Visit note: web shop for small automation parts, 20,000 motors a year

They want a brushless DC servo motor with its speed controller inside. Their buyers build conveyors, pumps and feeders, and fit the motor themselves from a leaflet. Most returns today are controllers killed by a reversed supply and connectors damaged or dirty on arrival. Both must stop.

**Drive**
- 24 V, 20 W: 0.06 N m at 3,200 rpm, continuous
- 0.2 N m for 2 s to start a loaded belt
- Drives and brakes in both directions
- Full rated output on any supply from 20.4 to 28.8 V
- Cogging at most 5 mN m, because feeders creep

**Shaft loads**
- 100 N across the middle of the shaft end
- 40 N along it, either way
- 10,000 h at rated speed with both

**Fits existing machines**
- Centring boss 22 h8, 2 mm high
- Four M3 threads on a 32 mm circle, on the diagonals; screws enter 5 mm
- Plain shaft end 6 h6, its tip 20 mm from the mounting face, for hubs up to 15 mm long
- Their stocked 12-pole cable, M16 x 0.75 to IEC 61076-2-106. It carries supply, three 24 V mode inputs, a differential 0 to 10 V speed input, and outputs for speed pulses, direction and fault

**Room**
- Body within 50 x 50 mm
- At most 100 mm behind the mounting face, with nothing to plug in beyond that
- The plug may stand on one side; without it, 65 mm overall height
- At most 600 g

**Surroundings**
- Dry, dusty halls, air up to 40 °C, IP50
- Shipped singly by parcel

**Cost**
- Factory cost of €45 at this volume, tooling included over three years. They will not pay for hand wiring.

## Design

## What the belt and the pulley ask for

The rated point is 0.06 N m x 335 rad/s = 20 W. Starting takes 0.2 N m from standstill.

The pulley load sets the bearings. Distances run back from the mounting face. The bearing centres lie at 4 and 83.5 mm, and the 100 N acts 10 mm ahead of the face. The front bearing carries 100 x 93.5 / 79.5 = 118 N, the rear one 18 N.

## Fitting motor and controller into 100 mm

| Choice | Taken | Alternative | Why it loses |
|---|---|---|---|
| Magnet | bonded neodymium, about 0.5 T in the gap | ferrite, about half the field | needs twice the 25 mm stack: 115 mm long |
| Controller | ring board behind the winding | 12 mm box on top, under the connector | 44 + 12 + 14.5 mm of connector and cap = 70.5 mm high |
| Connector | on the top flat | on the rear | 90 + 14.5 = 104.5 mm long |
| Front support | 626 ball bearing | 696 ball bearing | about 40% of the life, below 10,000 h |
| | | sintered bush, 6 x 6 mm | 3.3 MPa x 1 m/s, above the usual limit of about 1.8 |
| Board links | boards that plug together | soldered leads | hand work, and no room to lay them in a closed tube |

The body is 44 mm across flats and 90 mm long: a 78 mm housing between two 6 mm shields. The stack lies from 16 to 41 mm, the sensor board at 48, the connector at 56 and the controller at 76.6.

## Torque from a 25 mm stack

Fifty 0.5 mm laminations carry six teeth. The four-pole magnet is 20.2 mm across in a 21 mm bore, a gap of 0.4 mm. Each tooth has 54 turns of 0.425 mm wire, and two phases in series make 432 conductors.

- Torque constant: 432 x 0.5 T x 0.025 m x 0.0103 m x 0.866 (winding) x 0.955 (skew) = 0.046 N m/A.
- Resistance: four coils x 54 turns x about 78 mm = 16.8 m of wire, or 2 ohm.
- Peak: 4.6 A x 0.046 = 0.21 N m cold. Bonded neodymium loses about 0.1% per K, so 60 K warmer it gives 0.199.
- Rated speed: 0.046 x 335 + 1.5 A x 2 ohm = 18.4 V cold. With the copper 100 K warmer, 2.8 ohm make it 19.6 V, still below the lowest supply of 20.4 V.

Four poles and six slots cog twelve times a turn. The poles therefore twist by one period, 30 degrees, along the stack. I estimate 25 mN m without the twist and under 2 with it.

The magnet runs 4 mm past the stack's rear end, where three linear Hall sensors read it. They stand 60 degrees apart, which is 120 electrical degrees, so the controller can work out the shaft's angle at any moment from their three waves. Latches would give only twelve states a turn: at 10 rpm one every half second, too coarse for feeders that creep. I estimate a peak field of 0.12 T at the sensors, which read up to 0.169 T.

## A shaft that holds its bearing without a groove

At the 9 mm shoulder behind the front bearing the moment is 17.6 N x 76.5 mm = 1.35 N m. On 6 mm that is 63 MPa, or about 110 MPa in the R0.25 fillet. C45 endures about 250. A circlip groove ahead of the bearing would put a sharp notch where the moment is still 1.1 N m. A bonded brass ring holds the inner ring there, and also narrows the gap in the boss to 0.5 mm.

The front bearing is fixed: a shoulder, a bond and a circlip hold its outer ring. The rear one slides, because over 60 K the aluminium housing grows about 0.05 mm more than the shaft. A wave spring presses it forward with 15 N/mm x 1.4 mm = 21 N.

With 26 N from the spring at worst and 40 N of outward pull, the front bearing's equivalent load is about 174 N. A catalogue rating of about 2.3 kN then gives some 12,000 h at 3,200 rpm.

The rear bearing is only 15 mm across, so it passes the stator with 3 mm all round, and the controller's 17 mm hole slides over it.

## Boards that find each other blind

The controller slides in from the rear onto two 2 x 6 headers, one from the winding and one from the connector. Its 3 mm tab runs in a 3.3 mm keyway and turns it true before the pins meet. Its screw holes leave 0.2 mm all round, so the connector's header sets its final place. Pins enter the sockets by 3.6 mm.

Six MOSFETs face the rear shield. A 2 mm silicone pad fills the 1.6 mm gap to the shield's ribs and carries their heat out.

The supply takes two connector pins a pole, so a 5 A peak puts 2.5 A on pins good for 3 A. The other eight carry the signals. On the connector board a P-channel FET is to block a reversed supply, and a 30 V suppressor to stand off the highest 28.8 V. Neither is in the model yet, so their room is still to be shown. The bridge switches off at 31 V.

## Pieces at 20,000 a year

| Piece | Material | Process | What that asks of the shape |
|---|---|---|---|
| Housing | aluminium 6063-T6 | extruded, bored, milled, anodised | screw channels and keyway run its full length; the rails are bored away at both ends |
| Shields | zinc | die-cast, seats turned | draft, cored pockets, 0.3 mm stock on seats |
| Shaft | steel C45 | turned, ground | diameters step down from one 9 mm shoulder |
| Shaft ring, balance rings | brass C360 | turned | plain bushes |
| Rotor core | steel 11SMnPb30 | turned | plain bush |
| Laminations | M400-50A | stamped, bonded | one outline with a key |
| Insulators | PA6-GF30 V0 | moulded | 0.6 degree draft, no side cores |
| Terminals | brass C260 | headed, tinned | round, with a collar |
| Insulating disc | PET | die-cut | flat |
| Thermal pad | silicone | die-cut | flat |
| Boards | FR4 | etched, soldered | 1.6 mm thick |
| Cap | LDPE | moulded | stretches over the thread |

The cost aim decides the body. A cast barrel 78 mm long would need draft and then more boring; a sawn profile has its channels and rails already. It also decides for zinc in the shields: aluminium would save about 0.08 kg, which the mass limit does not ask for, at the price of die life.

Bearings, magnet, wire, slot liners, spring, circlip, connector, strips, electronic parts, label and screws are bought.

## Closing the tube from both ends

1. Bond the stack, insulate and wind it, and add the sensor board.
2. Build the rotor from the rear against its shoulder, and press on the rear bearing.
3. Fit the front bearing and circlip in the front shield, press in the shaft, and bond on the brass ring.
4. Bring the connector in from the rear, up through its hole, with the nut finger-tight.
5. Bond in the stator from the front, up to a step in the bore. Add the rotor with its shield.
6. Plug in and screw down the controller, tighten the connector's nut, lay the pad, and close the rear shield.
7. Add label and cap.

The winding's own links are the only wires. Four rear screws and three board screws free the controller for repair. The stator is bonded and stays in.

## Check against the customer's list

- **Rated 20 W, 20.4 to 28.8 V:** to be tested; calculation leaves 0.8 V for the electronics at the lowest supply, winding hot. If they take more, the coils need fewer turns and more current.
- **0.2 N m for 2 s:** just missed with a warm magnet, 0.199 N m calculated. The controller's 4.6 A limit must rise to 4.8 A, for 0.207 N m warm, then be tested; it allows 3 s.
- **Driving and braking both ways:** to be tested.
- **Cogging 5 mN m:** to be tested; under 2 estimated.
- **Shaft loads:** met, about 110 MPa against 250. The ring's bond of about 45 mm² carries the 40 N inward push at 0.9 MPa, where retaining compounds bear 10 or more.
- **10,000 h:** to be tested; about 12,000 calculated.
- **Boss, threads, shaft end, plug:** met: 21.98 x 2 mm, M3 tapped 6 mm deep, shaft tip at 20 mm with 5.995 mm over the first 17.5 mm, M16 x 0.75 with 12 pins.
- **Room:** met, 44 x 44 mm, 90 mm long, 58.5 mm high with the cap.
- **600 g:** met by estimate, 520 g: housing 0.11, shields 0.13, stator 0.13, rotor 0.10, the rest 0.05 kg.
- **IP50 and 40 °C air:** to be tested.
- **Reversed supply:** to be tested, once the FET has its place on the connector board.
- **Connector in the parcel:** to be tested; a cap covers pins and thread.
- **€45:** not costed; pieces, assembly and tooling over 60,000 motors must be added up before release. Extrusion, casting, stamping and plug-in boards serve it.

Trade-offs, the first and last still open:
- Peak torque fades with speed: in a cold motor 0.2 N m is there up to about 3,200 rpm on 24 V, but only 2,400 on 20.4 V, and less when hot. The customer must say up to what speed a belt needs it.
- A pinion must be clamped or bonded on; pressing it on would load the front bearing.
- The shaft has a gap seal only, so no wet use.
- Braking returns energy, so the user's supply needs a capacitor or a braking resistor. Without one the bridge can reach 31 V, switch off and stop braking. The part must be sized, and the customer asked whether buyers will fit it.

Feeders creep, so before release the linear Hall sensors must pass a test at creeping speed. They may cost more than latches.

design.py (build123d, millimetres) builds the pieces and their assembly, and ends with product, the parts list, where each made piece names the folder of its shop programs. Its other words: bodies: what moves as one, the first standing still; joins: how the copies of a body hold; joints: a tree, each at 0 in the pose drawn; flexible: thin and springy; cables: drawn only; order: each copy with the way it comes from, and how far; show: about six seconds of the product at work; stands: false if it is held, hung or bolted down; mounted: what a wall, door or bench holds; set: formed after fitting; in_place: wound, tied or threaded where it sits; carries: the load of its use; yearly: how many are made in a year; spec: the ratings, loads, sizes and flows of such a product; drives: what moves each axis; tools: tool points with their payload. Part 1 of 2:

FILE: design.py
"""Brushless DC servo motor, 44 mm frame, 24 V, 20 W, with its speed controller inside.

Motor coordinates: Z runs back along the shaft from the mounting face, Y is up, and angles count from X, so that 90 is the top.
"""
import math
from functools import cache

from build123d import *


# ---- Body
WIDTH, LENGTH = 44, 90
FLAT, FACET_ANGLE, CORNER_R = 20, 18, 3
SHIELD_T = 6
SCREW_PCD, SCREW_L, SCREW_HOLE = 46, 10, 3.4  # ISO 4762 M3
NOTCH_DEPTH, NOTCH_R, NOTCH_BLEND = 4, 3.4, 0.8
EDGE_R = 0.5
LEAD_IN, MOULD_DRAFT = 0.3, 0.6

# ---- Housing
RAW_BORE, STATOR_BORE, STOP_BORE = 38.4, 40, 39.2  # as extruded; the seats at both ends; the step that stops the stator, which enters from the front
CHANNEL_D, CHANNEL_SLIT, CHANNEL_TAP = 2.5, 1.3, 10  # open screw channels, tapped M3 at both ends
RAIL_W, RAIL_Z = 4.6, 53  # three extruded rails carry the controller; ahead of RAIL_Z they are bored away
KEYWAY_W, KEYWAY_R, KEYWAY_ANGLE = 3.3, 21.2, 200  # clocks the controller before its sockets meet the pins
HOUSING_L = LENGTH - 2 * SHIELD_T

# ---- Shields
BOSS_D, BOSS_H, BOSS_HOLE = 21.98, 2, 11  # centring boss 22 h8
RELIEF_W, RELIEF_DEPTH = 1.5, 0.5
MOUNT_PCD, MOUNT_ANGLES, MOUNT_SINK = 32, (45, 135, 225, 315), 3.4  # four M3
MOUNT_TAP, MOUNT_DRILL, MOUNT_BOSS_D = 6, 7, 6  # blind
CORE_PIN_D, CORE_PIN_L = 2, 5  # the cored lead of each mounting hole
SPIGOT_D, SPIGOT_H = 39.96, 3.2
SHIELD_WALL, HUB_D, POCKET_D, RIB_W, POCKET_R = 2.5, 24, 35.5, 3.4, 1
REAR_HUB_D, REAR_RIB_W, REAR_RIBS, REAR_RECESS_D = 21, 2.6, 12, 11  # whichever way round the shield goes on, a rib meets each half bridge
STOCK, DRAFT_OUT, DRAFT_IN, ROOT_R = 0.3, 1.5, 3, 0.35  # of the castings
HUB_TOP = SHIELD_T + SPIGOT_H

# ---- Bearings and shaft
BEARING_BORE, BEARING_D, BEARING_W, BEARING_LAND, BEARING_RIM = 6, 19, 6, 10.2, 16  # 626-2Z, the fixed bearing
REAR_BEARING_D, REAR_BEARING_W, REAR_BEARING_LAND, REAR_BEARING_RIM = 15, 5, 8.9, 12.6  # 696-2Z, the floating one; it passes through both boards
SEAT_D = 19.02  # 19 H7, in which the front outer ring is bonded against its shoulder
REAR_SEAT_D, REAR_SEAT_LEAD = 15.01, 0.6  # 15 H6, in which the rear outer ring slides
FRONT_BEARING_Z, REAR_BEARING_Z = 1, 81
CIRCLIP_T, CIRCLIP_GROOVE_D, CIRCLIP_GROOVE_W = 1, 20, 1.1  # DIN 472 19 x 1
WAVE_D, WAVE_BORE, WAVE_T, WAVE_TURNS = 14.7, 12.1, 0.25, 3  # crest to crest, 15 N/mm
WAVE_GAP, WAVE_FREE = 2.2, 3.6  # 21 N of preload, and 16 to 26 N at the ends of all tolerances
WAVE_END_D, WAVE_GROOVE_D, WAVE_GROOVE_W = 15.6, 15.8, 0.5  # its flat end turn snaps into a groove at the seat's floor
SHAFT_OUT, SHAFT_CHAMFER = 20, 0.5
SHAFT_END_D = 5.995  # 6 h6
JOURNAL_D = 6.005  # 6 k5
SHOULDER_D, SHOULDER_R, TAIL_D = 9, 0.25, 7.8  # the front bearing and the rotor stop on the shoulder, the rear bearing on the tail
TAIL_R = 0.15  # under the 696's corner, which is 0.2 at least
CENTRE_D = 2.5  # the centre hole in the rear end
ROTOR_BORE, ROTOR_SEAT_D = 8, 7.97  # the glue line; the core's bond bears 15 N m
SHAFT_RING_D = 10
SHAFT_RING_BORE = 6.03  # slides over the output end and is bonded
SHAFT_RING_L = BOSS_H + FRONT_BEARING_Z
SHOULDER_Z = FRONT_BEARING_Z + BEARING_W
SHAFT_STEP_Z = -BOSS_H - SHAFT_CHAMFER
SHAFT_TAIL_Z = REAR_BEARING_Z + REAR_BEARING_W
REAR_FLOOR = LENGTH - SHAFT_TAIL_Z - WAVE_GAP

# ---- Rotor
MAGNET_D, MAGNET_BORE, MAGNET_L, MAGNET_Z = 20.2, 15, 30, 15  # four poles; it overhangs the stack for the Hall sensors
MAGNET_SKEW = 30  # the poles twist by one cogging period along the stack; over the Hall sensors they run straight, in line with the twist's middle
CORE_D, CORE_L = 14.92, 30.4  # leaves the glue line, and keeps the balance rings off the brittle magnet
BALANCE_D, BALANCE_T = 18, 2.5
CORE_Z = MAGNET_Z - (CORE_L - MAGNET_L) / 2
ROTOR_SEAT_Z, ROTOR_SEAT_END = CORE_Z - BALANCE_T, CORE_Z + CORE_L + BALANCE_T

# ---- Stator
SHEETS, SHEET_T, STACK_Z = 50, 0.5, 16
SHEET_D, SHEET_BORE, TEETH, TOOTH_W = 39.94, 21, 6, 4
SLOT_TOP, SLOT_BOTTOM, SLOT_OPENING, SLOT_R, TIP_R = 11.2, 17.7, 2.5, 0.9, 0.3
KEY_W, KEY_H, KEY_ANGLE = 1.1, 0.8, 45  # runs in the slit of a screw channel
PLATE_T, PLATE_D, PLATE_BORE = 1, 38.6, 21.6
LINER_T, LINER_PLAY = 0.25, 0.03  # polyester film lines each slot
DOWEL_CIRCLE, DOWEL_HOLE, DOWEL_D, DOWEL_L = 18.3, 1.5, 1.4, 2.5  # each insulator stands on three pegs in the teeth's roots
GUARD_H, GUARD_T, GUARD_PLAY, GUARD_OUT_W, GUARD_BACK = 5.4, 1.1, 0.15, 11, 12  # the walls that hold each coil head
TURNS, WIRE_D, WINDING_WIRE = 54, 0.425, 0.47  # bare and enamelled; they fill 56% of a coil's section
COIL_IN, COIL_OUT, COIL_HEAD, COIL_GAP = 12.3, 16.65, 4.8, 1.8  # the gap is the lane of the 1.4 wide winding needle
POST_CIRCLE, POST_D, POST_H, POST_ANGLES = 17.8, 2.8, 7, (60, 180, 300)
PEG_D, PEG_HOLE, PEG_HEAD_D, PEG_HEAD_H = 1.4, 1.6, 2.3, 0.5
TERMINAL_ANGLES = {"U": 150, "V": 210, "W": 270, "STAR": 30}
TERMINAL_D, TERMINAL_HOLE, TERMINAL_SEAT, TERMINAL_FOOT, TERMINAL_TOP = 1.1, 1.09, 4.5, 3, 5
COLLAR_D, COLLAR_T = 1.8, 0.5
STACK_L = SHEETS * SHEET_T
STACK_END = STACK_Z + STACK_L
TOOTH_PITCH = 360 / TEETH
LINED = LINER_PLAY + LINER_T

# ---- Board-to-board strips, 2 x 6 at a pitch of 2; the sockets take 2.6 to 5 of pin
STRIP_WAYS, STRIP_PITCH, STRIP_PIN, STRIP_HOLE, STRIP_BODY = 6, 2, 0.5, 0.8, 1.5
STRIP_POST, STRIP_BEND = 4.2, 1.5  # a header's free pin, and how far behind its body the angled one bends
SOCKET_H, SOCKET_DEPTH, SOCKET_MOUTH, PIN_IN = 6.35, 5, 1.6, 3.6  # each mouth gathers a pin from 0.7 aside
STATOR_STRIP_R, STATOR_STRIP_ANGLE = 14, 180

# ---- Sensor board
BOARD_T, TAIL = 1.6, 1  # of all three boards
SENSOR_D, SENSOR_HOLE = 38.6, 21.6  # its hole is wider than the stator's bore, so that the rotor meets no edge
SENSOR_FLAT = 17.3  # clears the connector's flange
HALL_FACE, HALL_PLAY = 11.2, 0.1  # the seats between the inner coil walls keep each sensor 1 from the magnet
HALL_ANGLES, HALL_PITCH, HALL_HOLE = (270, 330, 30), 1.27, 0.75  # 120 electrical degrees apart
HALL_W, HALL_T, HALL_H, HALL_LEG, HALL_SETBACK, HALL_Z = 4.1, 1.5, 3.15, 0.6, 1, 42.2  # TO-92 flat; its legs stand behind its face
TERMINAL_PAD_HOLE = 1.3
DISC_D, DISC_BORE, DISC_T, DISC_GAP = 33, 26.5, 0.25, 13  # the gap clears the header's solder joints
HALL_CIRCLE = HALL_FACE + HALL_SETBACK
SENSOR_Z = STACK_END + POST_H

# ---- Controller
CONTROLLER_D, CONTROLLER_HOLE, CONTROLLER_Z = 39.5, 17, 76.6  # it lies on the rails and on the step of the rear seat
TAB_W, TAB_R = 3, 20.8  # runs in the housing's keyway
BOARD_SCREW_CIRCLE, BOARD_SCREW_ANGLES, BOARD_SCREW_L = 17, (32, 148, 300), 6  # M2
BOARD_SCREW_HOLE, BOARD_TAP, BOARD_DRILL = 2.4, 5.5, 7  # it floats 0.2 on its screws and finds its place on the connector's header
BRIDGE_ANGLES, LOW_SIDE_R, HIGH_SIDE_R = (220, 250, 280), 12.8, 16.9
FET_W, FET_H = 3.3, 1
PAD_T, PAD_IN, PAD_OUT, PAD_SPAN = 2, 10.7, 18.9, 78  # the rear shield squeezes it to 1.6
SOCKET_Z = CONTROLLER_Z - SOCKET_H
HEADER_Z = SOCKET_Z + PIN_IN - STRIP_POST  # where the pins leave the headers' bodies

# ---- Connector, cap and label; heights count from the top flat
CONNECTOR_Z = 56
BODY_THREAD, COUPLING_THREAD, FINE_PITCH = 18, 16, 0.75  # the user's plug screws onto the M16 x 0.75 coupling, IEC 61076-2-106
BODY_FLAT, PANEL_PLAY, PANEL_R = 8.1, 0.05, 1.5  # the flat, on the rear side, keeps it from turning in its D-shaped hole
PANEL_T, FLANGE_D, FLANGE_T, FLANGE_SEAT_D = 2.4, 20, 1.5, 20.4  # the nut draws the flange onto a seat inside the wall
CONNECTOR_DEPTH, CONNECTOR_BORE, STANDOFF_D, INSERT_TOP, PIN_TOP = 6.5, 13.5, 10.5, 5, 11
PIN_D, PIN_TAIL_D, PIN_HOLE, PIN_CIRCLES = 1, 0.6, 0.8, ((4, 9, 0), (1.5, 3, 60))  # radius, count and first angle
INLET_W, INLET_NOSE, INLET_R = 21, 5.2, 1  # the connector board, and how far it reaches ahead of the connector's axis
NECK_H, CONNECTOR_H = 5, 13.5
NUT_D, NUT_TOP = 20.5, 3
NUT_SLOT = 1.2
CAP_D, CAP_RIM_D, CAP_T = 18.5, 19.5, 1
CAP_GRIP = 0.25  # the cap stretches over the thread
CAP_DIMPLE_D, CAP_DIMPLE = 4, 0.2
LABEL_L, LABEL_W, LABEL_T, LABEL_R, LABEL_Z = 42, 14, 0.1, 1.5, 2.7  # left blank
INLET_END = HEADER_Z - CONNECTOR_Z
INLET_PADS = INLET_END - STRIP_BODY - STRIP_BEND - STRIP_PITCH / 2
INLET_STRIP_R = WIDTH / 2 - CONNECTOR_DEPTH - BOARD_T - STRIP_PITCH

FOOT = (Align.CENTER, Align.CENTER, Align.MIN)
HANG = (Align.CENTER, Align.CENTER, Align.MAX)


def polar(r, angle, *z):
    return (r * math.cos(math.radians(angle)), r * math.sin(math.radians(angle)), *z)


def radial(r, angle, z=0):
    """A place whose X points away from the shaft."""
    return Rot(Z=angle) * Pos(r, 0, z)


def row(count, pitch):
    return [(k - (count - 1) / 2) * pitch for k in range(count)]


def turned(corners, angle):
    """Corners (x, y, radius), turned about the axis."""
    return [(*tuple(Vector(x, y).rotate(Axis.Z, angle))[:2], r) for x, y, r in corners]


def outline(corners, z=0):
    """A sketch through corners (x, y, radius)."""
    with BuildSketch(Plane.XY.offset(z)) as sketch:
        with BuildLine():
            FilletPolyline(*[c[:2] for c in corners], radius=[c[2] for c in corners], close=True)
        make_face()
    return sketch.sketch


def section(*points):
    """Half the section of a round piece, through points (diameter, z)."""
    with BuildSketch(Plane.XZ) as sketch:
        Polygon(*[(d / 2, z) for d, z in points], align=None)
    return sketch.sketch


def rim(shape, z, d):
    """The circular edge at height z whose diameter is nearest to d."""
    return min((e for e in shape.edges().filter_by(GeomType.CIRCLE) if abs(e.arc_center.Z - z) < 0.01), key=lambda e: abs(2 * e.radius - d))


def round_solid(sketch):
    with BuildPart() as solid:
        revolve(sketch, Axis.Z)
    return solid.part


def bush_section(bore, d, length, edge=LEAD_IN):
    return section((bore + 2 * edge, 0), (d - 2 * edge, 0), (d, edge), (d, length - edge), (d - 2 * edge, length), (bore + 2 * edge, length), (bore, length - edge), (bore, edge))


def blind_hole_section(thread, pitch, tapped, drilled):
    """A tapped hole from z = 0 inward, with the drill's point."""
    core = thread - pitch
    return section((0, 0), (thread, 0), (thread, tapped), (core, tapped), (core, drilled), (0, drilled + core / 2 / math.tan(math.radians(70))))


def drafted(sketch, z, height, angle):
    """A prism that starts at z with the sketch's outline and narrows as it rises, or as it falls if the height is negative."""
    way = (0, 0, math.copysign(1, height))
    with BuildPart() as prism:
        extrude(Pos(Z=z) * sketch, abs(height), dir=way)
        draft([f for f in prism.faces() if abs(f.normal_at().Z) < 0.5], Plane((0, 0, z), z_dir=way), angle)
    return prism.part


def widening(depth, angle):
    """How much a diameter changes over a drafted depth."""
    return 2 * depth * math.tan(math.radians(angle))


def profile_corners():
    """The twelve-sided outline that housing and shields share."""
    fall = math.tan(math.radians(FACET_ANGLE))
    corner = (WIDTH / 2 + fall * FLAT / 2) / (1 + fall)
    side = [(WIDTH / 2, -FLAT / 2, 0), (WIDTH / 2, FLAT / 2, 0), (corner, corner, CORNER_R)]
    return [c for quarter in range(4) for c in turned(side, 90 * quarter)]


def extrusion_section(z=0):
    with BuildSketch() as bore:
        Circle(RAW_BORE / 2)
        for angle in BOARD_SCREW_ANGLES:
            with Locations(radial(BOARD_SCREW_CIRCLE + RAIL_W / 2, angle)):
                SlotCenterToCenter(RAIL_W, RAIL_W, mode=Mode.SUBTRACT)
        fillet(bore.vertices().filter_by(lambda v: v.X < RAW_BORE / 2 - 0.01 and math.hypot(v.X, v.Y) > RAW_BORE / 2 - 0.01), EDGE_R)
        with Locations(radial(KEYWAY_R - KEYWAY_W, KEYWAY_ANGLE)):
            RectangleRounded(2 * KEYWAY_W, KEYWAY_W, EDGE_R)
    with BuildSketch(Plane.XY.offset(z)) as sketch:
        add(outline(profile_corners()))
        add(bore.sketch, mode=Mode.SUBTRACT)
        with PolarLocations(SCREW_PCD / 2, 4, 45):
            Circle(CHANNEL_D / 2, mode=Mode.SUBTRACT)
            Rectangle(SCREW_PCD / 4, CHANNEL_SLIT, align=(Align.MAX, Align.CENTER), mode=Mode.SUBTRACT)
    return sketch.sketch


def make_housing():
    front, rear, mouth = SHIELD_T, LENGTH - SHIELD_T, STATOR_BORE + 2 * LEAD_IN
    top = Plane((0, WIDTH / 2, CONNECTOR_Z), x_dir=(0, 0, 1), z_dir=(0, 1, 0))
    with BuildPart() as housing:
        extrude(extrusion_section(front), HOUSING_L)
        revolve(section((0, front), (mouth, front), (STATOR_BORE, front + LEAD_IN), (STATOR_BORE, STACK_END), (STOP_BORE, STACK_END), (STOP_BORE, RAIL_Z), (0, RAIL_Z)),
                Axis.Z, mode=Mode.SUBTRACT)
        revolve(section((0, CONTROLLER_Z), (STATOR_BORE, CONTROLLER_Z), (STATOR_BORE, rear - LEAD_IN), (mouth, rear), (0, rear)), Axis.Z, mode=Mode.SUBTRACT)
        with Locations((0, 0, front), (0, 0, rear - CHANNEL_TAP)):
            with PolarLocations(SCREW_PCD / 2, 4, 45):
                Cylinder(3 / 2, CHANNEL_TAP, align=FOOT, mode=Mode.SUBTRACT)
        with Locations([Pos(*polar(BOARD_SCREW_CIRCLE, a, CONTROLLER_Z)) * Rot(X=180) for a in BOARD_SCREW_ANGLES]):
            add(round_solid(blind_hole_section(2, 0.4, BOARD_TAP, BOARD_DRILL)), mode=Mode.SUBTRACT)
        with BuildSketch(top) as hole:
            Circle(BODY_THREAD / 2 + PANEL_PLAY)
            split(bisect_by=Plane.YZ.offset(BODY_FLAT + PANEL_PLAY), keep=Keep.BOTTOM)
            fillet(hole.vertices().group_by(Axis.X)[-1], PANEL_R)
        extrude(amount=-PANEL_T, mode=Mode.SUBTRACT)
        with Locations(top.offset(-PANEL_T)):
            Cylinder(FLANGE_SEAT_D / 2, CONNECTOR_DEPTH - PANEL_T, align=HANG, mode=Mode.SUBTRACT)
    return housing.part


@cache
def shield_plate():
    """What both castings share: the notched plate, outer face on z = 0, with its spigot and machining stock."""
    parting = SHIELD_T + STOCK
    notch_r = NOTCH_R + widening(NOTCH_DEPTH, DRAFT_IN) / 2
    wall, far = SCREW_PCD / 2 * math.cos(math.radians(45)) - notch_r, WIDTH / 2 + 2
    with BuildPart() as notch:
        add(drafted(outline([(wall, wall, notch_r), (far, wall, 0), (far, far, 0), (wall, far, 0)]), 0, NOTCH_DEPTH, DRAFT_IN))
        fillet(notch.edges().group_by(Axis.Z)[-1], EDGE_R)
    raw = STATOR_BORE + 2 * STOCK
    with BuildPart() as plate:
        add(drafted(outline(profile_corners()), parting, -parting, DRAFT_OUT))
        with PolarLocations(0, 4):
            add(notch.part, mode=Mode.SUBTRACT)
        notch_edges = [e for e in plate.edges() if NOTCH_DEPTH / 2 < e.bounding_box().size.Z < NOTCH_DEPTH]
        fillet([e for e in notch_edges if max(abs(e.center().X), abs(e.center().Y)) > WIDTH / 2 - 2], NOTCH_BLEND)
        fillet(plate.edges().group_by(Axis.Z)[0], EDGE_R)
        revolve(section((0, parting), (raw + widening(SPIGOT_H, DRAFT_IN), parting), (raw, HUB_TOP), (0, HUB_TOP)), Axis.Z)
        fillet(rim(plate, parting, raw), ROOT_R)
        with Locations((0, 0, NOTCH_DEPTH)):
            with PolarLocations(SCREW_PCD / 2, 4, 45):
                Cone(SCREW_HOLE / 2, (SCREW_HOLE + widening(parting - NOTCH_DEPTH, DRAFT_IN)) / 2, parting - NOTCH_DEPTH, align=FOOT, mode=Mode.SUBTRACT)
    return plate.part


def pockets(hub, ribs, bosses=()):
    """The cored pockets between hub and spigot. ribs: width by angle; bosses: the angles of the mounting holes."""
    with BuildSketch() as mouths:
        with Locations(Rot(Z=min(ribs))):
            Circle(POCKET_D / 2)
            Circle(hub / 2, mode=Mode.SUBTRACT)
        for angle, width in ribs.items():
            Rectangle(WIDTH / 2, width, angle, align=(Align.MIN, Align.CENTER), mode=Mode.SUBTRACT)
        for angle in bosses:
            with Locations(Rot(Z=angle) * Pos(MOUNT_PCD / 2, 0)):
                Circle(MOUNT_BOSS_D / 2, mode=Mode.SUBTRACT)
        fillet(mouths.vertices(), POCKET_R)
    with BuildPart() as cores:
        for mouth in mouths.faces():
            add(drafted(mouth, HUB_TOP, SHIELD_WALL - HUB_TOP, DRAFT_IN))
        fillet(cores.edges().group_by(Axis.Z)[0], EDGE_R)
    return cores.part


def cored_seat(bearing, floor):
    raw = bearing - 2 * STOCK
    return section((0, floor + STOCK), (raw - widening(HUB_TOP - floor, DRAFT_IN), floor + STOCK), (raw, HUB_TOP), (0, HUB_TOP))


def turned_seat(d, floor, lead):
    return section((0, floor), (d, floor), (d, HUB_TOP - lead), (d + 2 * lead, HUB_TOP), (0, HUB_TOP))


def turned_spigot():
    return section((SPIGOT_D, SHIELD_T), (2 * WIDTH, SHIELD_T), (2 * WIDTH, HUB_TOP), (SPIGOT_D - 2 * EDGE_R, HUB_TOP), (SPIGOT_D, HUB_TOP - EDGE_R))


@cache
def front_casting():
    raw_boss, raw_hole, top = BOSS_D + 2 * STOCK, BOSS_HOLE - 2 * STOCK, -BOSS_H - STOCK
    pin = [(0, 0), (CORE_PIN_D, 0), (CORE_PIN_D - widening(CORE_PIN_L, DRAFT_IN), CORE_PIN_L), (0, CORE_PIN_L)]
    with BuildPart() as casting:
        add(shield_plate())
        revolve(section((0, top), (raw_boss, top), (raw_boss + widening(-top, DRAFT_IN), 0), (0, 0)), Axis.Z)
        add(pockets(HUB_D, dict.fromkeys(MOUNT_ANGLES, RIB_W), MOUNT_ANGLES), mode=Mode.SUBTRACT)
        revolve(cored_seat(BEARING_D, FRONT_BEARING_Z), Axis.Z, mode=Mode.SUBTRACT)
        floor = FRONT_BEARING_Z + STOCK
        fillet([rim(casting, floor, BEARING_D), rim(casting, 0, raw_boss)], ROOT_R)
        revolve(section((0, top), (raw_hole, top), (raw_hole - widening(floor - top, DRAFT_IN), floor), (0, floor)), Axis.Z, mode=Mode.SUBTRACT)
        with Locations([polar(MOUNT_PCD / 2, a) for a in MOUNT_ANGLES]):
            add(round_solid(section(*pin)), mode=Mode.SUBTRACT)
    return casting.part


def make_front_shield():
    relief = BOSS_D + 2 * RELIEF_W
    with BuildPart() as shield:
        add(front_casting())
        revolve(turned_spigot(), Axis.Z, mode=Mode.SUBTRACT)
        revolve(turned_seat(SEAT_D, FRONT_BEARING_Z, LEAD_IN), Axis.Z, mode=Mode.SUBTRACT)
        with Locations((0, 0, SHOULDER_Z)):
            Cylinder(CIRCLIP_GROOVE_D / 2, CIRCLIP_GROOVE_W, align=FOOT, mode=Mode.SUBTRACT)
        Cylinder(BOSS_HOLE / 2, 4 * BOSS_H, mode=Mode.SUBTRACT)
        revolve(section((0, -2 * BOSS_H), (relief, -2 * BOSS_H), (relief, RELIEF_DEPTH), (BOSS_D, RELIEF_DEPTH), (BOSS_D, LEAD_IN - BOSS_H),
                        (BOSS_D - 2 * LEAD_IN, -BOSS_H), (0, -BOSS_H)), Axis.Z, mode=Mode.SUBTRACT)
        with Locations([polar(MOUNT_PCD / 2, a) for a in MOUNT_ANGLES]):
            add(round_solid(blind_hole_section(3, 0.5, MOUNT_TAP, MOUNT_DRILL)), mode=Mode.SUBTRACT)
            Cone(MOUNT_SINK / 2, 0, MOUNT_SINK / 2, align=FOOT, mode=Mode.SUBTRACT)
    return shield.part


@cache
def rear_casting():
    ribs = {(180 - BRIDGE_ANGLES[0] + 360 * k / REAR_RIBS) % 360: REAR_RIB_W for k in range(REAR_RIBS)}
    with BuildPart() as casting:
        add(shield_plate())
        add(pockets(REAR_HUB_D, ribs), mode=Mode.SUBTRACT)
        revolve(cored_seat(REAR_BEARING_D, REAR_FLOOR), Axis.Z, mode=Mode.SUBTRACT)
        fillet(rim(casting, REAR_FLOOR + STOCK, REAR_BEARING_D), ROOT_R)
        with Locations((0, 0, REAR_FLOOR - STOCK)):
            Cone(REAR_RECESS_D / 2 - 2 * STOCK, REAR_RECESS_D / 2, 2 * STOCK, align=FOOT, mode=Mode.SUBTRACT)
    return casting.part


def make_rear_shield():
    # The outer face is plain
    with BuildPart() as shield:
        add(rear_casting())
        revolve(turned_spigot(), Axis.Z, mode=Mode.SUBTRACT)
        revolve(turned_seat(REAR_SEAT_D, REAR_FLOOR, REAR_SEAT_LEAD), Axis.Z, mode=Mode.SUBTRACT)
        with Locations((0, 0, REAR_FLOOR)):
            Cylinder(WAVE_GROOVE_D / 2, WAVE_GROOVE_W, align=FOOT, mode=Mode.SUBTRACT)
    return shield.part


def make_shaft():
    tip, end = -SHAFT_OUT, SHAFT_TAIL_Z
    with BuildPart() as shaft:
        revolve(section(
            (0, tip), (SHAFT_END_D - 2 * SHAFT_CHAMFER, tip), (SHAFT_END_D, tip + SHAFT_CHAMFER), (SHAFT_END_D, SHAFT_STEP_Z), (JOURNAL_D, SHAFT_STEP_Z),
            (JOURNAL_D, SHOULDER_Z), (SHOULDER_D, SHOULDER_Z), (SHOULDER_D, ROTOR_SEAT_Z), (ROTOR_SEAT_D, ROTOR_SEAT_Z), (ROTOR_SEAT_D, ROTOR_SEAT_END),
            (TAIL_D, ROTOR_SEAT_END + SHAFT_CHAMFER), (TAIL_D, REAR_BEARING_Z), (JOURNAL_D, REAR_BEARING_Z), (JOURNAL_D, end - SHAFT_CHAMFER),
            (JOURNAL_D - 2 * SHAFT_CHAMFER, end), (CENTRE_D, end), (0, end - CENTRE_D / 2 / math.tan(math.radians(30)))), Axis.Z)
        fillet([rim(shaft, SHOULDER_Z, JOURNAL_D), rim(shaft, ROTOR_SEAT_Z, ROTOR_SEAT_D)], SHOULDER_R)
        fillet(rim(shaft, REAR_BEARING_Z, JOURNAL_D), TAIL_R)
    return shaft.part


def make_shaft_ring():
    """Bonded against the front bearing's inner ring; it forms a gap seal in the boss."""
    with BuildPart() as ring:
        revolve(bush_section(SHAFT_RING_BORE, SHAFT_RING_D, SHAFT_RING_L), Axis.Z)
    return ring.part


def make_rotor_core():
    with BuildPart() as core:
        revolve(bush_section(ROTOR_BORE, CORE_D, CORE_L), Axis.Z)
    return core.part


def make_balance_ring():
    """Closes the magnet in and gives the metal that balancing takes off."""
    with BuildPart() as ring:
        revolve(bush_section(ROTOR_BORE, BALANCE_D, BALANCE_T), Axis.Z)
    return ring.part


def make_ring_magnet():
    with BuildPart() as magnet:
        revolve(bush_section(MAGNET_BORE, MAGNET_D, MAGNET_L), Axis.Z)
    return magnet.part


def slot_corners(inset=0):
    """The winding room of the slot that lies along X: under the tooth tips, up the flanks, and round the yoke."""
    top, bottom, flank = SLOT_TOP + inset, SLOT_BOTTOM - inset, TOOTH_W / 2 + inset
    half, quarter = math.radians(TOOTH_PITCH / 2), math.radians(TOOTH_PITCH / 4)
    tip = (top * math.sin(half) - flank) / math.cos(half)
    root_x = (bottom * math.cos(half) + flank * math.sin(quarter)) / math.cos(quarter)
    root_y = (root_x * math.sin(half) - flank) / math.cos(half)
    r = SLOT_R - inset
    return [(top, -tip, r), (root_x, -root_y, r), (bottom / math.cos(quarter), 0, bottom), (root_x, root_y, r), (top, tip, r)]


def opened_slot_corners():
    mouth, side = SHEET_BORE / 2 - 2, SLOT_OPENING / 2
    return [(mouth, -side, 0), (SLOT_TOP, -side, TIP_R), *slot_corners(), (SLOT_TOP, side, TIP_R), (mouth, side, 0)]


def make_lamination():
    with BuildPart() as sheet:
        with BuildSketch():
            Circle(SHEET_D / 2)
            with PolarLocations(SHEET_D / 2, 1, KEY_ANGLE):
                RectangleRounded(2 * KEY_H, KEY_W, TIP_R)
            Circle(SHEET_BORE / 2, mode=Mode.SUBTRACT)
            with PolarLocations(0, TEETH, TOOTH_PITCH / 2):
                add(outline(opened_slot_corners()), mode=Mode.SUBTRACT)
            with PolarLocations(DOWEL_CIRCLE, TEETH):
                Circle(DOWEL_HOLE / 2, mode=Mode.SUBTRACT)
        extrude(amount=SHEET_T)
    return sheet.part


def make_slot_liner():
    """Open toward the bore; the two insulators shut it in."""
    with BuildPart() as liner:
        with BuildSketch():
            add(outline(slot_corners(LINER_PLAY)))
            add(outline(slot_corners(LINED)), mode=Mode.SUBTRACT)
            Rectangle(COIL_IN, SLOT_OPENING, align=(Align.MIN, Align.CENTER), mode=Mode.SUBTRACT)
        extrude(amount=STACK_L)
    return liner.part


def outer_guard():
    """A curved wall across the root of the tooth that lies along X."""
    with BuildSketch() as sketch:
        Circle(COIL_OUT + GUARD_PLAY + GUARD_T)
        Circle(COIL_OUT + GUARD_PLAY, mode=Mode.SUBTRACT)
        Rectangle(WIDTH / 2, GUARD_OUT_W, align=(Align.MIN, Align.CENTER), mode=Mode.INTERSECT)
        fillet(sketch.vertices().filter_by(lambda v: abs(v.Y) > 1), TIP_R)
    return drafted(sketch.sketch, 0, GUARD_H, MOULD_DRAFT)


def inner_guard():
    """The wall across that tooth's tip. Its bevelled ends and its neighbours' form seats for the Hall sensors, and leave the needle's way open."""
    front, back, side = PLATE_BORE / 2 + 0.05, GUARD_BACK, SLOT_OPENING / 2 + 0.05
    lip = HALL_FACE - HALL_PLAY
    end = turned([(math.sqrt(front**2 - side**2), -side, 0), (lip, -side, 0), (back, lip - back - side, 0)], TOOTH_PITCH / 2)
    flat = COIL_IN - GUARD_PLAY
    knee = (flat, (back - flat * math.cos(math.radians(TOOTH_PITCH / 2))) / math.sin(math.radians(TOOTH_PITCH / 2)))
    half = [c[:2] for c in end] + [knee]
    corners = half + [(x, -y) for x, y in reversed(half)]
    with BuildSketch() as sketch:
        with BuildLine():
            Polyline(corners)
            ThreePointArc(corners[-1], (front, 0), corners[0])
        make_face()
    return drafted(sketch.sketch, 0, GUARD_H, MOULD_DRAFT)


@cache
def make_front_insulator():
    """End plate on z = 0, its pegs below it, and the coil heads' walls above."""
    with BuildPart() as insulator:
        with BuildSketch():
            Circle(PLATE_D / 2)
            Circle(PLATE_BORE / 2, mode=Mode.SUBTRACT)
            with PolarLocations(0, TEETH, TOOTH_PITCH / 2):
                add(outline(slot_corners(LINED)), mode=Mode.SUBTRACT)
                Rectangle(COIL_IN, SLOT_OPENING, align=(Align.MIN, Align.CENTER), mode=Mode.SUBTRACT)
        extrude(amount=PLATE_T)
        with PolarLocations(DOWEL_CIRCLE, TEETH // 2):
            Cylinder(DOWEL_D / 2, DOWEL_L, align=HANG)
        chamfer(insulator.edges().group_by(Axis.Z)[0], LEAD_IN)
        with PolarLocations(0, TEETH):
            add(inner_guard())
            add(outer_guard())
    return insulator.part


def make_rear_insulator(staked=True):
    """The front one with sockets for the terminals, lead-ins for the Hall sensors, and posts whose pegs are hot-staked over the sensor board."""
    foot = POST_D + widening(POST_H - PLATE_T, MOULD_DRAFT)
    with BuildPart() as posts:
        with Locations([polar(POST_CIRCLE, a, PLATE_T) for a in POST_ANGLES]):
            Cone(foot / 2, POST_D / 2, POST_H - PLATE_T, align=FOOT)
        Cone(COIL_OUT + GUARD_PLAY / 2, COIL_OUT + GUARD_PLAY / 2 + widening(POST_H, MOULD_DRAFT) / 2, POST_H, align=FOOT, mode=Mode.SUBTRACT)
    funnel = drafted(hall_outline(HALL_PLAY + LEAD_IN), GUARD_H, -2 * LEAD_IN, 30)
    with BuildPart() as insulator:
        add(make_front_insulator())
        with Locations([radial(HALL_CIRCLE, a) for a in HALL_ANGLES]):
            add(funnel, mode=Mode.SUBTRACT)
        with Locations([polar(POST_CIRCLE, a) for a in TERMINAL_ANGLES.values()]):
            Cone(foot / 2, POST_D / 2, TERMINAL_SEAT, align=FOOT)
            with Locations((0, 0, TERMINAL_SEAT)):
                Cylinder(TERMINAL_HOLE / 2, TERMINAL_FOOT, align=HANG, mode=Mode.SUBTRACT)
        add(posts.part)
        with Locations([polar(POST_CIRCLE, a, POST_H) for a in POST_ANGLES]):
            Cylinder(PEG_D / 2, BOARD_T if staked else BOARD_T + PEG_HEAD_H * (PEG_HEAD_D / PEG_D) ** 2, align=FOOT)
            if staked:
                with Locations((0, 0, BOARD_T)):
                    Cylinder(PEG_HEAD_D / 2, PEG_HEAD_H, align=FOOT)
    return insulator.part


def make_coil():
    """Lies round the tooth along X, centred on the stack."""
    side = polar(WIDTH / 2, TOOTH_PITCH / 2)
    apex = COIL_GAP / 2 / math.sin(math.radians(TOOTH_PITCH / 2))
    with BuildPart() as coil:
        with BuildSketch():
            Circle(COIL_OUT)
            Rectangle(2 * COIL_IN, WIDTH, mode=Mode.SUBTRACT)
            Polygon((apex, 0), (apex + side[0], -side[1]), (apex + side[0], side[1]), align=None, mode=Mode.INTERSECT)
        extrude(amount=STACK_L / 2 + COIL_HEAD + 1, both=True)
        with BuildSketch(Plane.YZ):
            RectangleRounded(COIL_OUT, STACK_L + 2 * COIL_HEAD, COIL_HEAD)
            RectangleRounded(TOOTH_W + 2 * LINED, STACK_L + 2 * (PLATE_T + TIP_R), TIP_R, mode=Mode.SUBTRACT)
        extrude(amount=WIDTH / 2, mode=Mode.INTERSECT)
    return coil.part


def terminal_points():
    d, top, e = TERMINAL_D, COLLAR_T + TERMINAL_TOP, 0.15
    return [(0, -TERMINAL_FOOT + e), (d - 2 * e, -TERMINAL_FOOT + e), (d, -TERMINAL_FOOT + 3 * e), (d, 0), (COLLAR_D, 0), (COLLAR_D, COLLAR_T), (d, COLLAR_T), (d, top - 2 * e), (d - 2 * e, top), (0, top)]


def make_terminal():
    """The winding's end is wrapped and soldered above the collar; the tip passes through the sensor board."""
    with BuildPart() as terminal:
        revolve(section(*terminal_points()), Axis.Z)
    return terminal.part


def make_insulating_disc():
    with BuildPart() as disc:
        Cylinder(DISC_D / 2, DISC_T, align=FOOT)
        Hole(DISC_BORE / 2)
        Box(DISC_D, DISC_GAP, 1, rotation=(0, 0, STATOR_STRIP_ANGLE), align=(Align.MIN, Align.CENTER, Align.CENTER), mode=Mode.SUBTRACT)
    return disc.part


def strip_pins():
    """Two rows along Y."""
    return [(x, y) for y in row(STRIP_WAYS, -STRIP_PITCH) for x in row(2, STRIP_PITCH)]


def strip_holes(r, angle):
    return [radial(r, angle) * Pos(*p) for p in strip_pins()]


def sensor_outline():
    with BuildSketch() as sketch:
        Circle(SENSOR_D / 2)
        Circle(SENSOR_HOLE / 2, mode=Mode.SUBTRACT)
        with Locations((0, SENSOR_FLAT)):
            Rectangle(SENSOR_D, SENSOR_D, align=(Align.CENTER, Align.MIN), mode=Mode.SUBTRACT)
    return sketch.sketch


def make_sensor_board():
    with BuildPart() as board:
        with BuildSketch():
            add(sensor_outline())
            for d, places in ((PEG_HOLE, [polar(POST_CIRCLE, a) for a in POST_ANGLES]),
                              (TERMINAL_PAD_HOLE, [polar(POST_CIRCLE, a) for a in TERMINAL_ANGLES.values()]),
                              (STRIP_HOLE, strip_holes(STATOR_STRIP_R, STATOR_STRIP_ANGLE)),
                              (HALL_HOLE, [radial(HALL_CIRCLE, a) * Pos(0, y) for a in HALL_ANGLES for y in row(3, HALL_PITCH)])):
                with Locations(places):
                    Circle(d / 2, mode=Mode.SUBTRACT)
        extrude(amount=BOARD_T)
    return board.part


def hall_outline(play=0):
    """About the legs; the face, with its two bevels, looks along -X at the magnet."""
    with BuildSketch() as sketch:
        with Locations((HALL_T / 2 - HALL_SETBACK, 0)):
            Rectangle(HALL_T + 2 * play, HALL_W + 2 * play)
        chamfer(sketch.vertices().group_by(Axis.X)[0], HALL_T / 2 + play / 2)
    return sketch.sketch


def make_hall_sensor():
    with BuildPart() as sensor:
        extrude(hall_outline(), HALL_H)
        with Locations([(0, y, HALL_H) for y in row(3, HALL_PITCH)]):
            Cylinder(HALL_LEG / 2, SENSOR_Z + BOARD_T + TAIL - HALL_Z - HALL_H, align=FOOT)
    return sensor.part


def controller_outline():
    with BuildSketch() as sketch:
        with Locations(Rot(Z=KEYWAY_ANGLE)):
            Circle(CONTROLLER_D / 2)
            Rectangle(TAB_R, TAB_W, align=(Align.MIN, Align.CENTER))
        fillet(sketch.vertices(), EDGE_R)
        Circle(CONTROLLER_HOLE / 2, mode=Mode.SUBTRACT)
    return sketch.sketch


def make_controller_board():
    with BuildPart() as board:
        with BuildSketch():
            add(controller_outline())
            for d, places in ((BOARD_SCREW_HOLE, [polar(BOARD_SCREW_CIRCLE, a) for a in BOARD_SCREW_ANGLES]),
                              (STRIP_HOLE, strip_holes(STATOR_STRIP_R, STATOR_STRIP_ANGLE) + strip_holes(INLET_STRIP_R, 90))):
                with Locations(places):
                    Circle(d / 2, mode=Mode.SUBTRACT)
        extrude(amount=BOARD_T)
    return board.part


def connector_board_outline():
    with BuildSketch() as sketch:
        with Locations((-INLET_NOSE, 0)):
            RectangleRounded(INLET_NOSE + INLET_END, INLET_W, INLET_R, align=(Align.MIN, Align.CENTER))
    return sketch.sketch


def make_connector_board():
    """The connector stands under it, on the origin; X points to the controller."""
    with BuildPart() as board:
        with BuildSketch():
            add(connector_board_outline())
            for d, places in ((PIN_HOLE, connector_pins()), (STRIP_HOLE, strip_holes(INLET_PADS, 0))):
                with Locations(places):
                    Circle(d / 2, mode=Mode.SUBTRACT)
        extrude(amount=BOARD_T)
    return board.part


def make_mosfet():
    with BuildPart() as fet:
        Box(FET_W, FET_W, FET_H, align=FOOT)
    return fet.part


def pad_corners():
    """A ring's sector, centred on the middle half bridge."""
    eighth = PAD_SPAN / 8
    side = lambda r, way: [(*polar(r / math.cos(math.radians(eighth)), BRIDGE_ANGLES[1] + way * k * eighth), bend) for k, bend in ((-4, 1), (-2, 0.9 * r), (0, 0.9 * r), (2, 0.9 * r), (4, 1))]
    return side(PAD_OUT, 1) + side(PAD_IN, -1)


def make_thermal_pad():
    with BuildPart() as pad:
        extrude(outline(pad_corners()), PAD_T, dir=(0, 0, 1))
    return pad.part


def make_board_socket():
    """Stands on the board at z = 0 and opens toward -Z, with a funnel for each pin."""
    funnel = (SOCKET_MOUTH - STRIP_PIN) / 2
    with BuildSketch() as mouth:
        Rectangle(SOCKET_MOUTH, SOCKET_MOUTH)
    with BuildPart() as socket:
        Box(2 * STRIP_PITCH, STRIP_WAYS * STRIP_PITCH, SOCKET_H, align=HANG)
        with Locations(strip_pins()):
            Box(STRIP_PIN, STRIP_PIN, BOARD_T + TAIL, align=FOOT)
            add(drafted(mouth.sketch, -SOCKET_H, funnel, 45), mode=Mode.SUBTRACT)
            with Locations((0, 0, -SOCKET_H)):
                Box(STRIP_PIN, STRIP_PIN, SOCKET_DEPTH, align=FOOT, mode=Mode.SUBTRACT)
    return socket.part


def header_end():
    """A header's body, below z = 0, and the pointed pins that leave it."""
    with BuildPart() as header:
        Box(2 * STRIP_PITCH, STRIP_WAYS * STRIP_PITCH, STRIP_BODY, align=HANG)
        with Locations(strip_pins()):
            Box(STRIP_PIN, STRIP_PIN, STRIP_POST, align=FOOT)
        chamfer(header.edges().group_by(Axis.Z)[-1], 0.3 * STRIP_PIN)
    return header.part


def make_stator_header():
    """Stands on the sensor board at z = 0. Between its two bodies the pins bend by what the stator stands off its place."""
    reach = HEADER_Z - SENSOR_Z - BOARD_T
    with BuildPart() as header:
        Box(2 * STRIP_PITCH, STRIP_WAYS * STRIP_PITCH, STRIP_BODY, align=FOOT)
        with Locations([(x, y, -BOARD_T - TAIL) for x, y in strip_pins()]):
            Box(STRIP_PIN, STRIP_PIN, BOARD_T + TAIL + reach, align=FOOT)
        with Locations((0, 0, reach)):
            add(header_end())
    return header.part


def make_connector_header():
    """Lies on the connector board at z = 0, flush with its end at x = 0, and points along X."""
    with BuildPart() as header:
        with Locations(Pos(Z=STRIP_PITCH) * Rot(Y=90)):
            add(header_end())
        for k in range(2):
            run, height = STRIP_BEND + k * STRIP_PITCH, (k + 0.5) * STRIP_PITCH
            with Locations([(-STRIP_BODY - run, y, height) for y in row(STRIP_WAYS, STRIP_PITCH)]):
                Box(run, STRIP_PIN, STRIP_PIN, align=(Align.MIN, Align.CENTER, Align.CENTER))
                with Locations((0, 0, STRIP_PIN / 2)):
                    Box(STRIP_PIN, STRIP_PIN, height + STRIP_PIN / 2 + BOARD_T + TAIL, align=HANG)
    return header.part


def connector_pins():
    return [polar(r, first + 360 * k / count) for r, count, first in PIN_CIRCLES for k in range(count)]


def make_connector_shell():
    """It comes through the wall from inside."""
    e, foot = LEAD_IN, -PANEL_T - FLANGE_T
    with BuildPart() as shell:
        revolve(section((CONNECTOR_BORE, foot), (FLANGE_D, foot), (FLANGE_D, -PANEL_T), (BODY_THREAD, -PANEL_T), (BODY_THREAD, NECK_H - e), (BODY_THREAD - 2 * e, NECK_H),
                        (COUPLING_THREAD, NECK_H), (COUPLING_THREAD, CONNECTOR_H - e), (COUPLING_THREAD - 2 * e, CONNECTOR_H), (CONNECTOR_BORE, CONNECTOR_H)), Axis.Z)
        with Locations((BODY_FLAT, 0, -PANEL_T)):
            Box(FLANGE_D, FLANGE_D, PANEL_T + NECK_H, align=(Align.MIN, Align.CENTER, Align.MIN), mode=Mode.SUBTRACT)
        with Locations((-CONNECTOR_BORE / 2, 0, INSERT_TOP)):
            Box(1.6, 2, PIN_TOP + 1 - INSERT_TOP, align=FOOT)  # the plug's key
    return shell.part


def make_connector_insert():
    foot = -PANEL_T - FLANGE_T
    with BuildPart() as insert:
        revolve(section((0, -CONNECTOR_DEPTH), (STANDOFF_D, -CONNECTOR_DEPTH), (STANDOFF_D, foot), (CONNECTOR_BORE, foot), (CONNECTOR_BORE, INSERT_TOP), (0, INSERT_TOP)), Axis.Z)
        with Locations(connector_pins()):
            Hole(PIN_D / 2)
    return insert.part


def make_connector_pin():
    tail = -CONNECTOR_DEPTH - BOARD_T - TAIL
    with BuildPart() as pin:
        revolve(section((0, tail), (PIN_TAIL_D, tail), (PIN_TAIL_D, -CONNECTOR_DEPTH), (PIN_D, -CONNECTOR_DEPTH), (PIN_D, PIN_TOP - PIN_D / 2), (PIN_D / 2, PIN_TOP), (0, PIN_TOP)), Axis.Z)
    return pin.part


def make_connector_nut():
    with BuildPart() as nut:
        revolve(bush_section(BODY_THREAD, NUT_D, NUT_TOP), Axis.Z)
        with Locations((0, 0, NUT_TOP)):
            Box(2 * NUT_D, NUT_SLOT, NUT_SLOT, rotation=(0, 0, 45), mode=Mode.SUBTRACT)
    return nut.part


def make_cap():
    """Open end on z = 0. It grips the coupling thread, and is pulled off by its rim before the plug goes on."""
    depth = CONNECTOR_H - NECK_H
    top, taper = depth + CAP_T, widening(depth, MOULD_DRAFT)
    grip = COUPLING_THREAD - CAP_GRIP
    with BuildPart() as cap:
        revolve(section((grip + taper + 2 * LEAD_IN, 0), (CAP_D - taper, 0), (CAP_D, depth), (CAP_RIM_D, depth), (CAP_RIM_D - taper, top), (0, top),
                        (0, depth), (grip, depth), (grip + taper, LEAD_IN)), Axis.Z)
        fillet([*cap.edges().group_by(Axis.Z)[-1], rim(cap, depth, grip), rim(cap, depth, CAP_D)], LEAD_IN)
        with Locations((0, 0, top)):
            Cone(CAP_DIMPLE_D / 2 - CAP_DIMPLE, CAP_DIMPLE_D / 2, CAP_DIMPLE, align=HANG, mode=Mode.SUBTRACT)
    return cap.part


def make_label():
    with BuildPart() as label:
        with BuildSketch():
            RectangleRounded(LABEL_L, LABEL_W, LABEL_R)
        extrude(amount=LABEL_T)
    return label.part


def cap_screw(d, length, head_d, key):
    """ISO 4762."""
    with BuildPart() as screw:
        revolve(section((0, -length), (0.76 * d, -length), (d, 0.12 * d - length), (d, 0), (head_d, 0), (head_d, d), (0, d)), Axis.Z)
        fillet(screw.edges().group_by(Axis.Z)[-1], 0.15 * d)
        with BuildSketch(Plane.XY.offset(d)):
            RegularPolygon(key / 2, 6, major_radius=False)
        extrude(amount=-0.55 * d, mode=Mode.SUBTRACT)
    return screw.part


def make_shield_screw():
    return cap_screw(3, SCREW_L, 5.5, 2.5)


def make_board_screw():
    return cap_screw(2, BOARD_SCREW_L, 3.8, 1.5)


def inner_ring(land, width):
    with BuildPart() as ring:
        revolve(bush_section(BEARING_BORE, land, width), Axis.Z)
    return ring.part


def outer_ring(land, face_bore, d, w):
    e, bore = LEAD_IN, land + 0.2
    with BuildPart() as ring:
        revolve(section((bore, e), (face_bore, e), (face_bore, 0), (d - 2 * e, 0), (d, e), (d, w - e), (d - 2 * e, w), (face_bore, w), (face_bore, w - e), (bore, w - e)), Axis.Z)
    return ring.part


def make_bearing_inner_ring():
    return inner_ring(BEARING_LAND, BEARING_W)


def make_bearing_outer_ring():
    return outer_ring(BEARING_LAND, BEARING_RIM, BEARING_D, BEARING_W)


def make_rear_bearing_inner_ring():
    return inner_ring(REAR_BEARING_LAND, REAR_BEARING_W)


def make_rear_bearing_outer_ring():
    return outer_ring(REAR_BEARING_LAND, REAR_BEARING_RIM, REAR_BEARING_D, REAR_BEARING_W)


def make_circlip():
    """DIN 472 19 x 1, seated in its groove."""
    with BuildPart() as clip:
        with BuildSketch():
            Circle(CIRCLIP_GROOVE_D / 2)
            with Locations((0, 0.5)):
                Circle(CIRCLIP_GROOVE_D / 2 - 1.7, mode=Mode.SUBTRACT)
            with Locations(polar(7.8, 55), polar(7.8, 125)):
                Circle(1.75)
                Circle(1, mode=Mode.SUBTRACT)
            Rectangle(6, WIDTH, align=(Align.CENTER, Align.MIN), mode=Mode.SUBTRACT)
        extrude(amount=CIRCLIP_T)
    return clip.part


def make_wave_washer():
    """Its flat end turn, on z = 0, is open and springs into the groove."""
    sink = 0.05
    step = (WAVE_GAP + 0.1 - WAVE_T) / WAVE_TURNS
    rise = (step + sink - WAVE_T) / 2
    with BuildPart() as washer:
        Cylinder(WAVE_END_D / 2, WAVE_T, align=FOOT)
        Hole(WAVE_BORE / 2 + sink)
        Box(WAVE_END_D, 3, 1, align=(Align.MIN, Align.CENTER, Align.CENTER), mode=Mode.SUBTRACT)
        for k in range(WAVE_TURNS):
            low, shift = WAVE_T - sink + k * step, sink * (k % 2)
            wave = lambda d: Edge.make_spline([polar(d / 2, a, low + rise * (1 + (-1) ** k * math.cos(math.radians(3 * a)))) for a in range(30, 390, 15)], periodic=True)
            add(Solid.extrude(Face.make_surface_from_curves(wave(WAVE_BORE + shift), wave(WAVE_D - shift)), (0, 0, WAVE_T)))
    return washer.part


# ---- Places in the product: the motor lies on its flat, shaft toward -x
MOTOR = Plane((0, 0, WIDTH / 2), x_dir=(0, 1, 0), z_dir=(1, 0, 0)).location
ON_TOP = Pos(CONNECTOR_Z, 0, WIDTH)
UNDER_CONNECTOR = ON_TOP * Pos(Z=-CONNECTOR_DEPTH) * Rot(X=180)
REVERSED = Rot(Y=180)


def at(z, angle=0, r=0):
    return MOTOR * radial(r, angle, z)


def spot(r, angle, z):
    return Vector(polar(r, angle, z))


def lead(d, finish, *way):
    """A wire that starts and ends at the way's ends, and rounds the corners between them. The way is in motor coordinates."""
    way = [(MOTOR * Pos(p)).position for p in way]
    legs = list(zip(way, way[1:]))
    stops = [way[0], *((a + b) / 2 for a, b in legs[1:-1]), way[-1]]
    return {"d": d, "finish": finish, "through": [["frame", [round(v, 2) for v in p], [round(v, 3) for v in (b - a).normalized()]] for p, (a, b) in zip(stops, legs)]}


def lane(r, angles, z0, z1):
    """Corners that lead a wire round the shaft at radius r, climbing from z0 to z1."""
    wide = r / math.cos(math.radians(angles[1] - angles[0]) / 2)
    return [spot(wide, a, z0 + (z1 - z0) * k / (len(angles) - 1)) for k, a in enumerate(angles)]


def winding_links():
    """Each phase: terminal, first coil, across the front coil heads to the opposite coil, star point."""
    rear, front = STACK_END + COIL_HEAD + WINDING_WIRE / 2, STACK_Z - COIL_HEAD - WINDING_WIRE / 2
    middle, pin = (COIL_IN + COIL_OUT) / 2, POST_CIRCLE - TERMINAL_D / 2
    star = spot(pin, TERMINAL_ANGLES["STAR"], rear)
    ways = []
    for k, phase in enumerate("UVW"):
        tooth, r = TERMINAL_ANGLES[phase] - TOOTH_PITCH / 2, middle + k - 1
        ways.append([spot(pin, TERMINAL_ANGLES[phase], rear), spot(middle, tooth + 20, rear), spot(middle, tooth, rear)])
        ways.append([spot(r, tooth, front), *lane(r, [tooth + a for a in range(15, 180, 30)], front, front), spot(r, tooth + 180, front)])
    ways += [[spot(middle + 1, 0, rear), spot(middle + 1, 20, rear), star], [spot(middle + 1, 60, rear), spot(middle + 1, 40, rear), star],
             [spot(middle - 1, 300, rear), *lane(middle - 1, (315, 345, 375), rear, rear), spot(middle, 30, rear), star]]
    return [lead(WINDING_WIRE, "copper", *way) for way in ways]

if __name__ == "__main__":
    lamination, coil, terminal, hall_sensor, mosfet = make_lamination(), make_coil(), make_terminal(), make_hall_sensor(), make_mosfet()
    shield_screw, board_screw, connector_pin = make_shield_screw(), make_board_screw(), make_connector_pin()
    balance_ring, board_socket, slot_liner = make_balance_ring(), make_board_socket(), make_slot_liner()
    assembly = Compound(children=[
        MOTOR * make_housing(),  # Housing-1
        MOTOR * make_front_shield(),  # Front shield-1
        at(LENGTH) * REVERSED * make_rear_shield(),  # Rear shield-1
        *[at(NOTCH_DEPTH, a, SCREW_PCD / 2) * REVERSED * shield_screw for a in MOUNT_ANGLES],  # Shield screw
        *[at(LENGTH - NOTCH_DEPTH, a, SCREW_PCD / 2) * shield_screw for a in MOUNT_ANGLES],  # Shield screw
        MOTOR * make_shaft(),  # Shaft-1
        at(-BOSS_H) * make_shaft_ring(),  # Shaft ring-1
        at(CORE_Z) * make_rotor_core(),  # Rotor core-1
        at(MAGNET_Z) * make_ring_magnet(),  # Ring magnet-1
        *[at(z) * balance_ring for z in (ROTOR_SEAT_Z, CORE_Z + CORE_L)],  # Balance ring
        at(FRONT_BEARING_Z) * make_bearing_inner_ring(),  # Bearing inner ring-1
        at(FRONT_BEARING_Z) * make_bearing_outer_ring(),  # Bearing outer ring-1
        at(REAR_BEARING_Z) * make_rear_bearing_inner_ring(),  # Rear bearing inner ring-1
        at(REAR_BEARING_Z) * make_rear_bearing_outer_ring(),  # Rear bearing outer ring-1
        at(SHOULDER_Z) * make_circlip(),  # Circlip-1
        at(LENGTH - REAR_FLOOR) * REVERSED * make_wave_washer(),  # Wave washer-1
        *[at(STACK_Z + k * SHEET_T) * lamination for k in range(SHEETS)],  # Lamination
        *[at(STACK_Z, (k + 0.5) * TOOTH_PITCH) * slot_liner for k in range(TEETH)],  # Slot liner
        at(STACK_Z) * REVERSED * make_front_insulator(),  # Front insulator-1
        at(STACK_END) * make_rear_insulator(),  # Rear insulator-1
        *[at(STACK_Z + STACK_L / 2, k * TOOTH_PITCH) * coil for k in range(TEETH)],  # Coil
        *[at(STACK_END + TERMINAL_SEAT, a, POST_CIRCLE) * terminal for a in TERMINAL_ANGLES.values()],  # Terminal
        at(SENSOR_Z - DISC_T) * make_insulating_disc(),  # Insulating disc-1
        at(SENSOR_Z) * make_sensor_board(),  # Sensor board-1
        *[at(HALL_Z, a, HALL_CIRCLE) * hall_sensor for a in HALL_ANGLES],  # Hall sensor
        at(SENSOR_Z + BOARD_T, STATOR_STRIP_ANGLE, STATOR_STRIP_R) * make_stator_header(),  # Stator header-1
        at(CONTROLLER_Z) * make_controller_board(),  # Controller board-1
        *[at(CONTROLLER_Z + BOARD_T, a, r) * mosfet for a in BRIDGE_ANGLES for r in (HIGH_SIDE_R, LOW_SIDE_R)],  # MOSFET
        at(CONTROLLER_Z + BOARD_T + FET_H) * make_thermal_pad(),  # Thermal pad-1
        *[at(CONTROLLER_Z + BOARD_T, a, BOARD_SCREW_CIRCLE) * board_screw for a in BOARD_SCREW_ANGLES],  # Board screw
        at(CONTROLLER_Z, 90, INLET_STRIP_R) * board_socket,  # Board socket-1
        at(CONTROLLER_Z, STATOR_STRIP_ANGLE, STATOR_STRIP_R) * board_socket,  # Board socket-2
        ON_TOP * make_connector_shell(),  # Connector shell-1
        ON_TOP * make_connector_insert(),  # Connector insert-1
        *[ON_TOP * Pos(*p) * connector_pin for p in connector_pins()],  # Connector pin
        UNDER_CONNECTOR * make_connector_board(),  # Connector board-1
        UNDER_CONNECTOR * Pos(INLET_END, 0, BOARD_T) * make_connector_header(),  # Connector header-1
        ON_TOP * make_connector_nut(),  # Connector nut-1
        ON_TOP * Pos(Z=NECK_H) * make_cap(),  # Protective cap-1
        Pos(LABEL_Z + LABEL_L / 2, 0, WIDTH) * make_label(),  # Label-1
    ])


def copies(name, first, last=None):
    return [f"{name}-{k}" for k in (range(first, last + 1) if last else range(1, first + 1))]


def fine_thread(male, d, z0, z1):
    return {"male": male, "d": d, "pitch": FINE_PITCH, "from": [0, 0, z0], "to": [0, 0, z1]}


def put(names, way, travel):
    return {"put": [names] if isinstance(names, str) else names, "from": way, "travel": travel}


FRONT, REAR, ABOVE, BELOW = [-1, 0, 0], [1, 0, 0], [0, 0, 1], [0, 0, -1]
CONNECTOR = "M16 panel connector, 12 pins, IEC 61076-2-106, fastened from the front, dip-solder tails, 60 V 3 A a pin"
STRIP = f"2 x {STRIP_WAYS}, pitch {STRIP_PITCH}, gold, 3.5 A a pin"

product = {
    "name": "Brushless DC servo motor 44 x 90, 24 V, with built-in speed controller",
    "yearly": 20000,
    "pieces": {
        "Housing": {"folder": "housing", "material": "aluminium 6063-T6", "finish": "#1f2430 anodised aluminium"},
        "Front shield": {"folder": "front_shield", "material": "zinc", "finish": "#7f8c96 zinc"},
        "Rear shield": {"folder": "rear_shield", "material": "zinc", "finish": "#7f8c96 zinc"},
        "Shaft": {"folder": "shaft", "material": "steel C45", "finish": "polished steel"},
        "Shaft ring": {"folder": "shaft_ring", "material": "brass C360", "finish": "brass"},
        "Rotor core": {"folder": "rotor_core", "material": "free-cutting steel 11SMnPb30", "finish": "steel"},
        "Balance ring": {"folder": "balance_ring", "material": "brass C360", "finish": "brass"},
        "Lamination": {"folder": "lamination", "material": "electrical steel M400-50A", "finish": "steel"},
        "Front insulator": {"folder": "front_insulator", "material": "PA6-GF30 V0", "finish": "#e8dfc8 plastic"},
        "Rear insulator": {"folder": "rear_insulator", "material": "PA6-GF30 V0", "finish": "#e8dfc8 plastic", "set": True},
        "Terminal": {"folder": "terminal", "material": "brass C260", "finish": "tin"},
        "Insulating disc": {"folder": "insulating_disc", "material": "PET", "finish": "white plastic"},
        "Sensor board": {"folder": "sensor_board", "material": "FR4", "finish": "green plastic"},
        "Controller board": {"folder": "controller_board", "material": "FR4", "finish": "green plastic"},
        "Connector board": {"folder": "connector_board", "material": "FR4", "finish": "green plastic"},
        "Thermal pad": {"folder": "thermal_pad", "material": "silicone", "finish": "#d98ca0 rubber"},  # ceramic-filled
        "Protective cap": {"folder": "protective_cap", "material": "LDPE", "finish": "translucent white plastic"},
        "Shield screw": {"bought": f"ISO4762 M3x{SCREW_L}", "finish": "zinc steel"},
        "Board screw": {"bought": f"ISO4762 M2x{BOARD_SCREW_L}", "finish": "zinc steel"},
        "Bearing inner ring": {"bought": "BEARING 626"},
        "Bearing outer ring": {"bought": "BEARING 626"},
        "Rear bearing inner ring": {"bought": "BEARING 696"},
        "Rear bearing outer ring": {"bought": "BEARING 696"},
        "Circlip": {"bought": "circlip DIN 472 19 x 1", "material": "spring steel", "finish": "blackened steel", "flexible": True},
        "Wave washer": {"bought": f"crest-to-crest wave spring {WAVE_BORE} x {WAVE_D} with a clinging end turn, free height {WAVE_FREE}, 21 N at {WAVE_GAP}",
                        "material": "spring steel", "finish": "blackened steel", "flexible": True},
        "Ring magnet": {"bought": f"bonded NdFeB ring magnet 20.2 x 15 x 30, 4 poles, 0.68 T, skewed {MAGNET_SKEW} degrees over {STACK_L:g} mm, with a straight sensor track",
                        "material": "bonded neodymium", "finish": "dark grey paint", "grams": 26},
        "Coil": {"bought": f"enamelled copper winding wire {WIRE_D} mm, class F, {TURNS} turns", "material": "copper", "finish": "copper", "grams": 5.1},
        "Slot liner": {"bought": f"polyester slot insulation {STACK_L:g} x {LINER_T}, class F, off the reel; the inserter cuts and folds it", "material": "PET", "finish": "white plastic"},
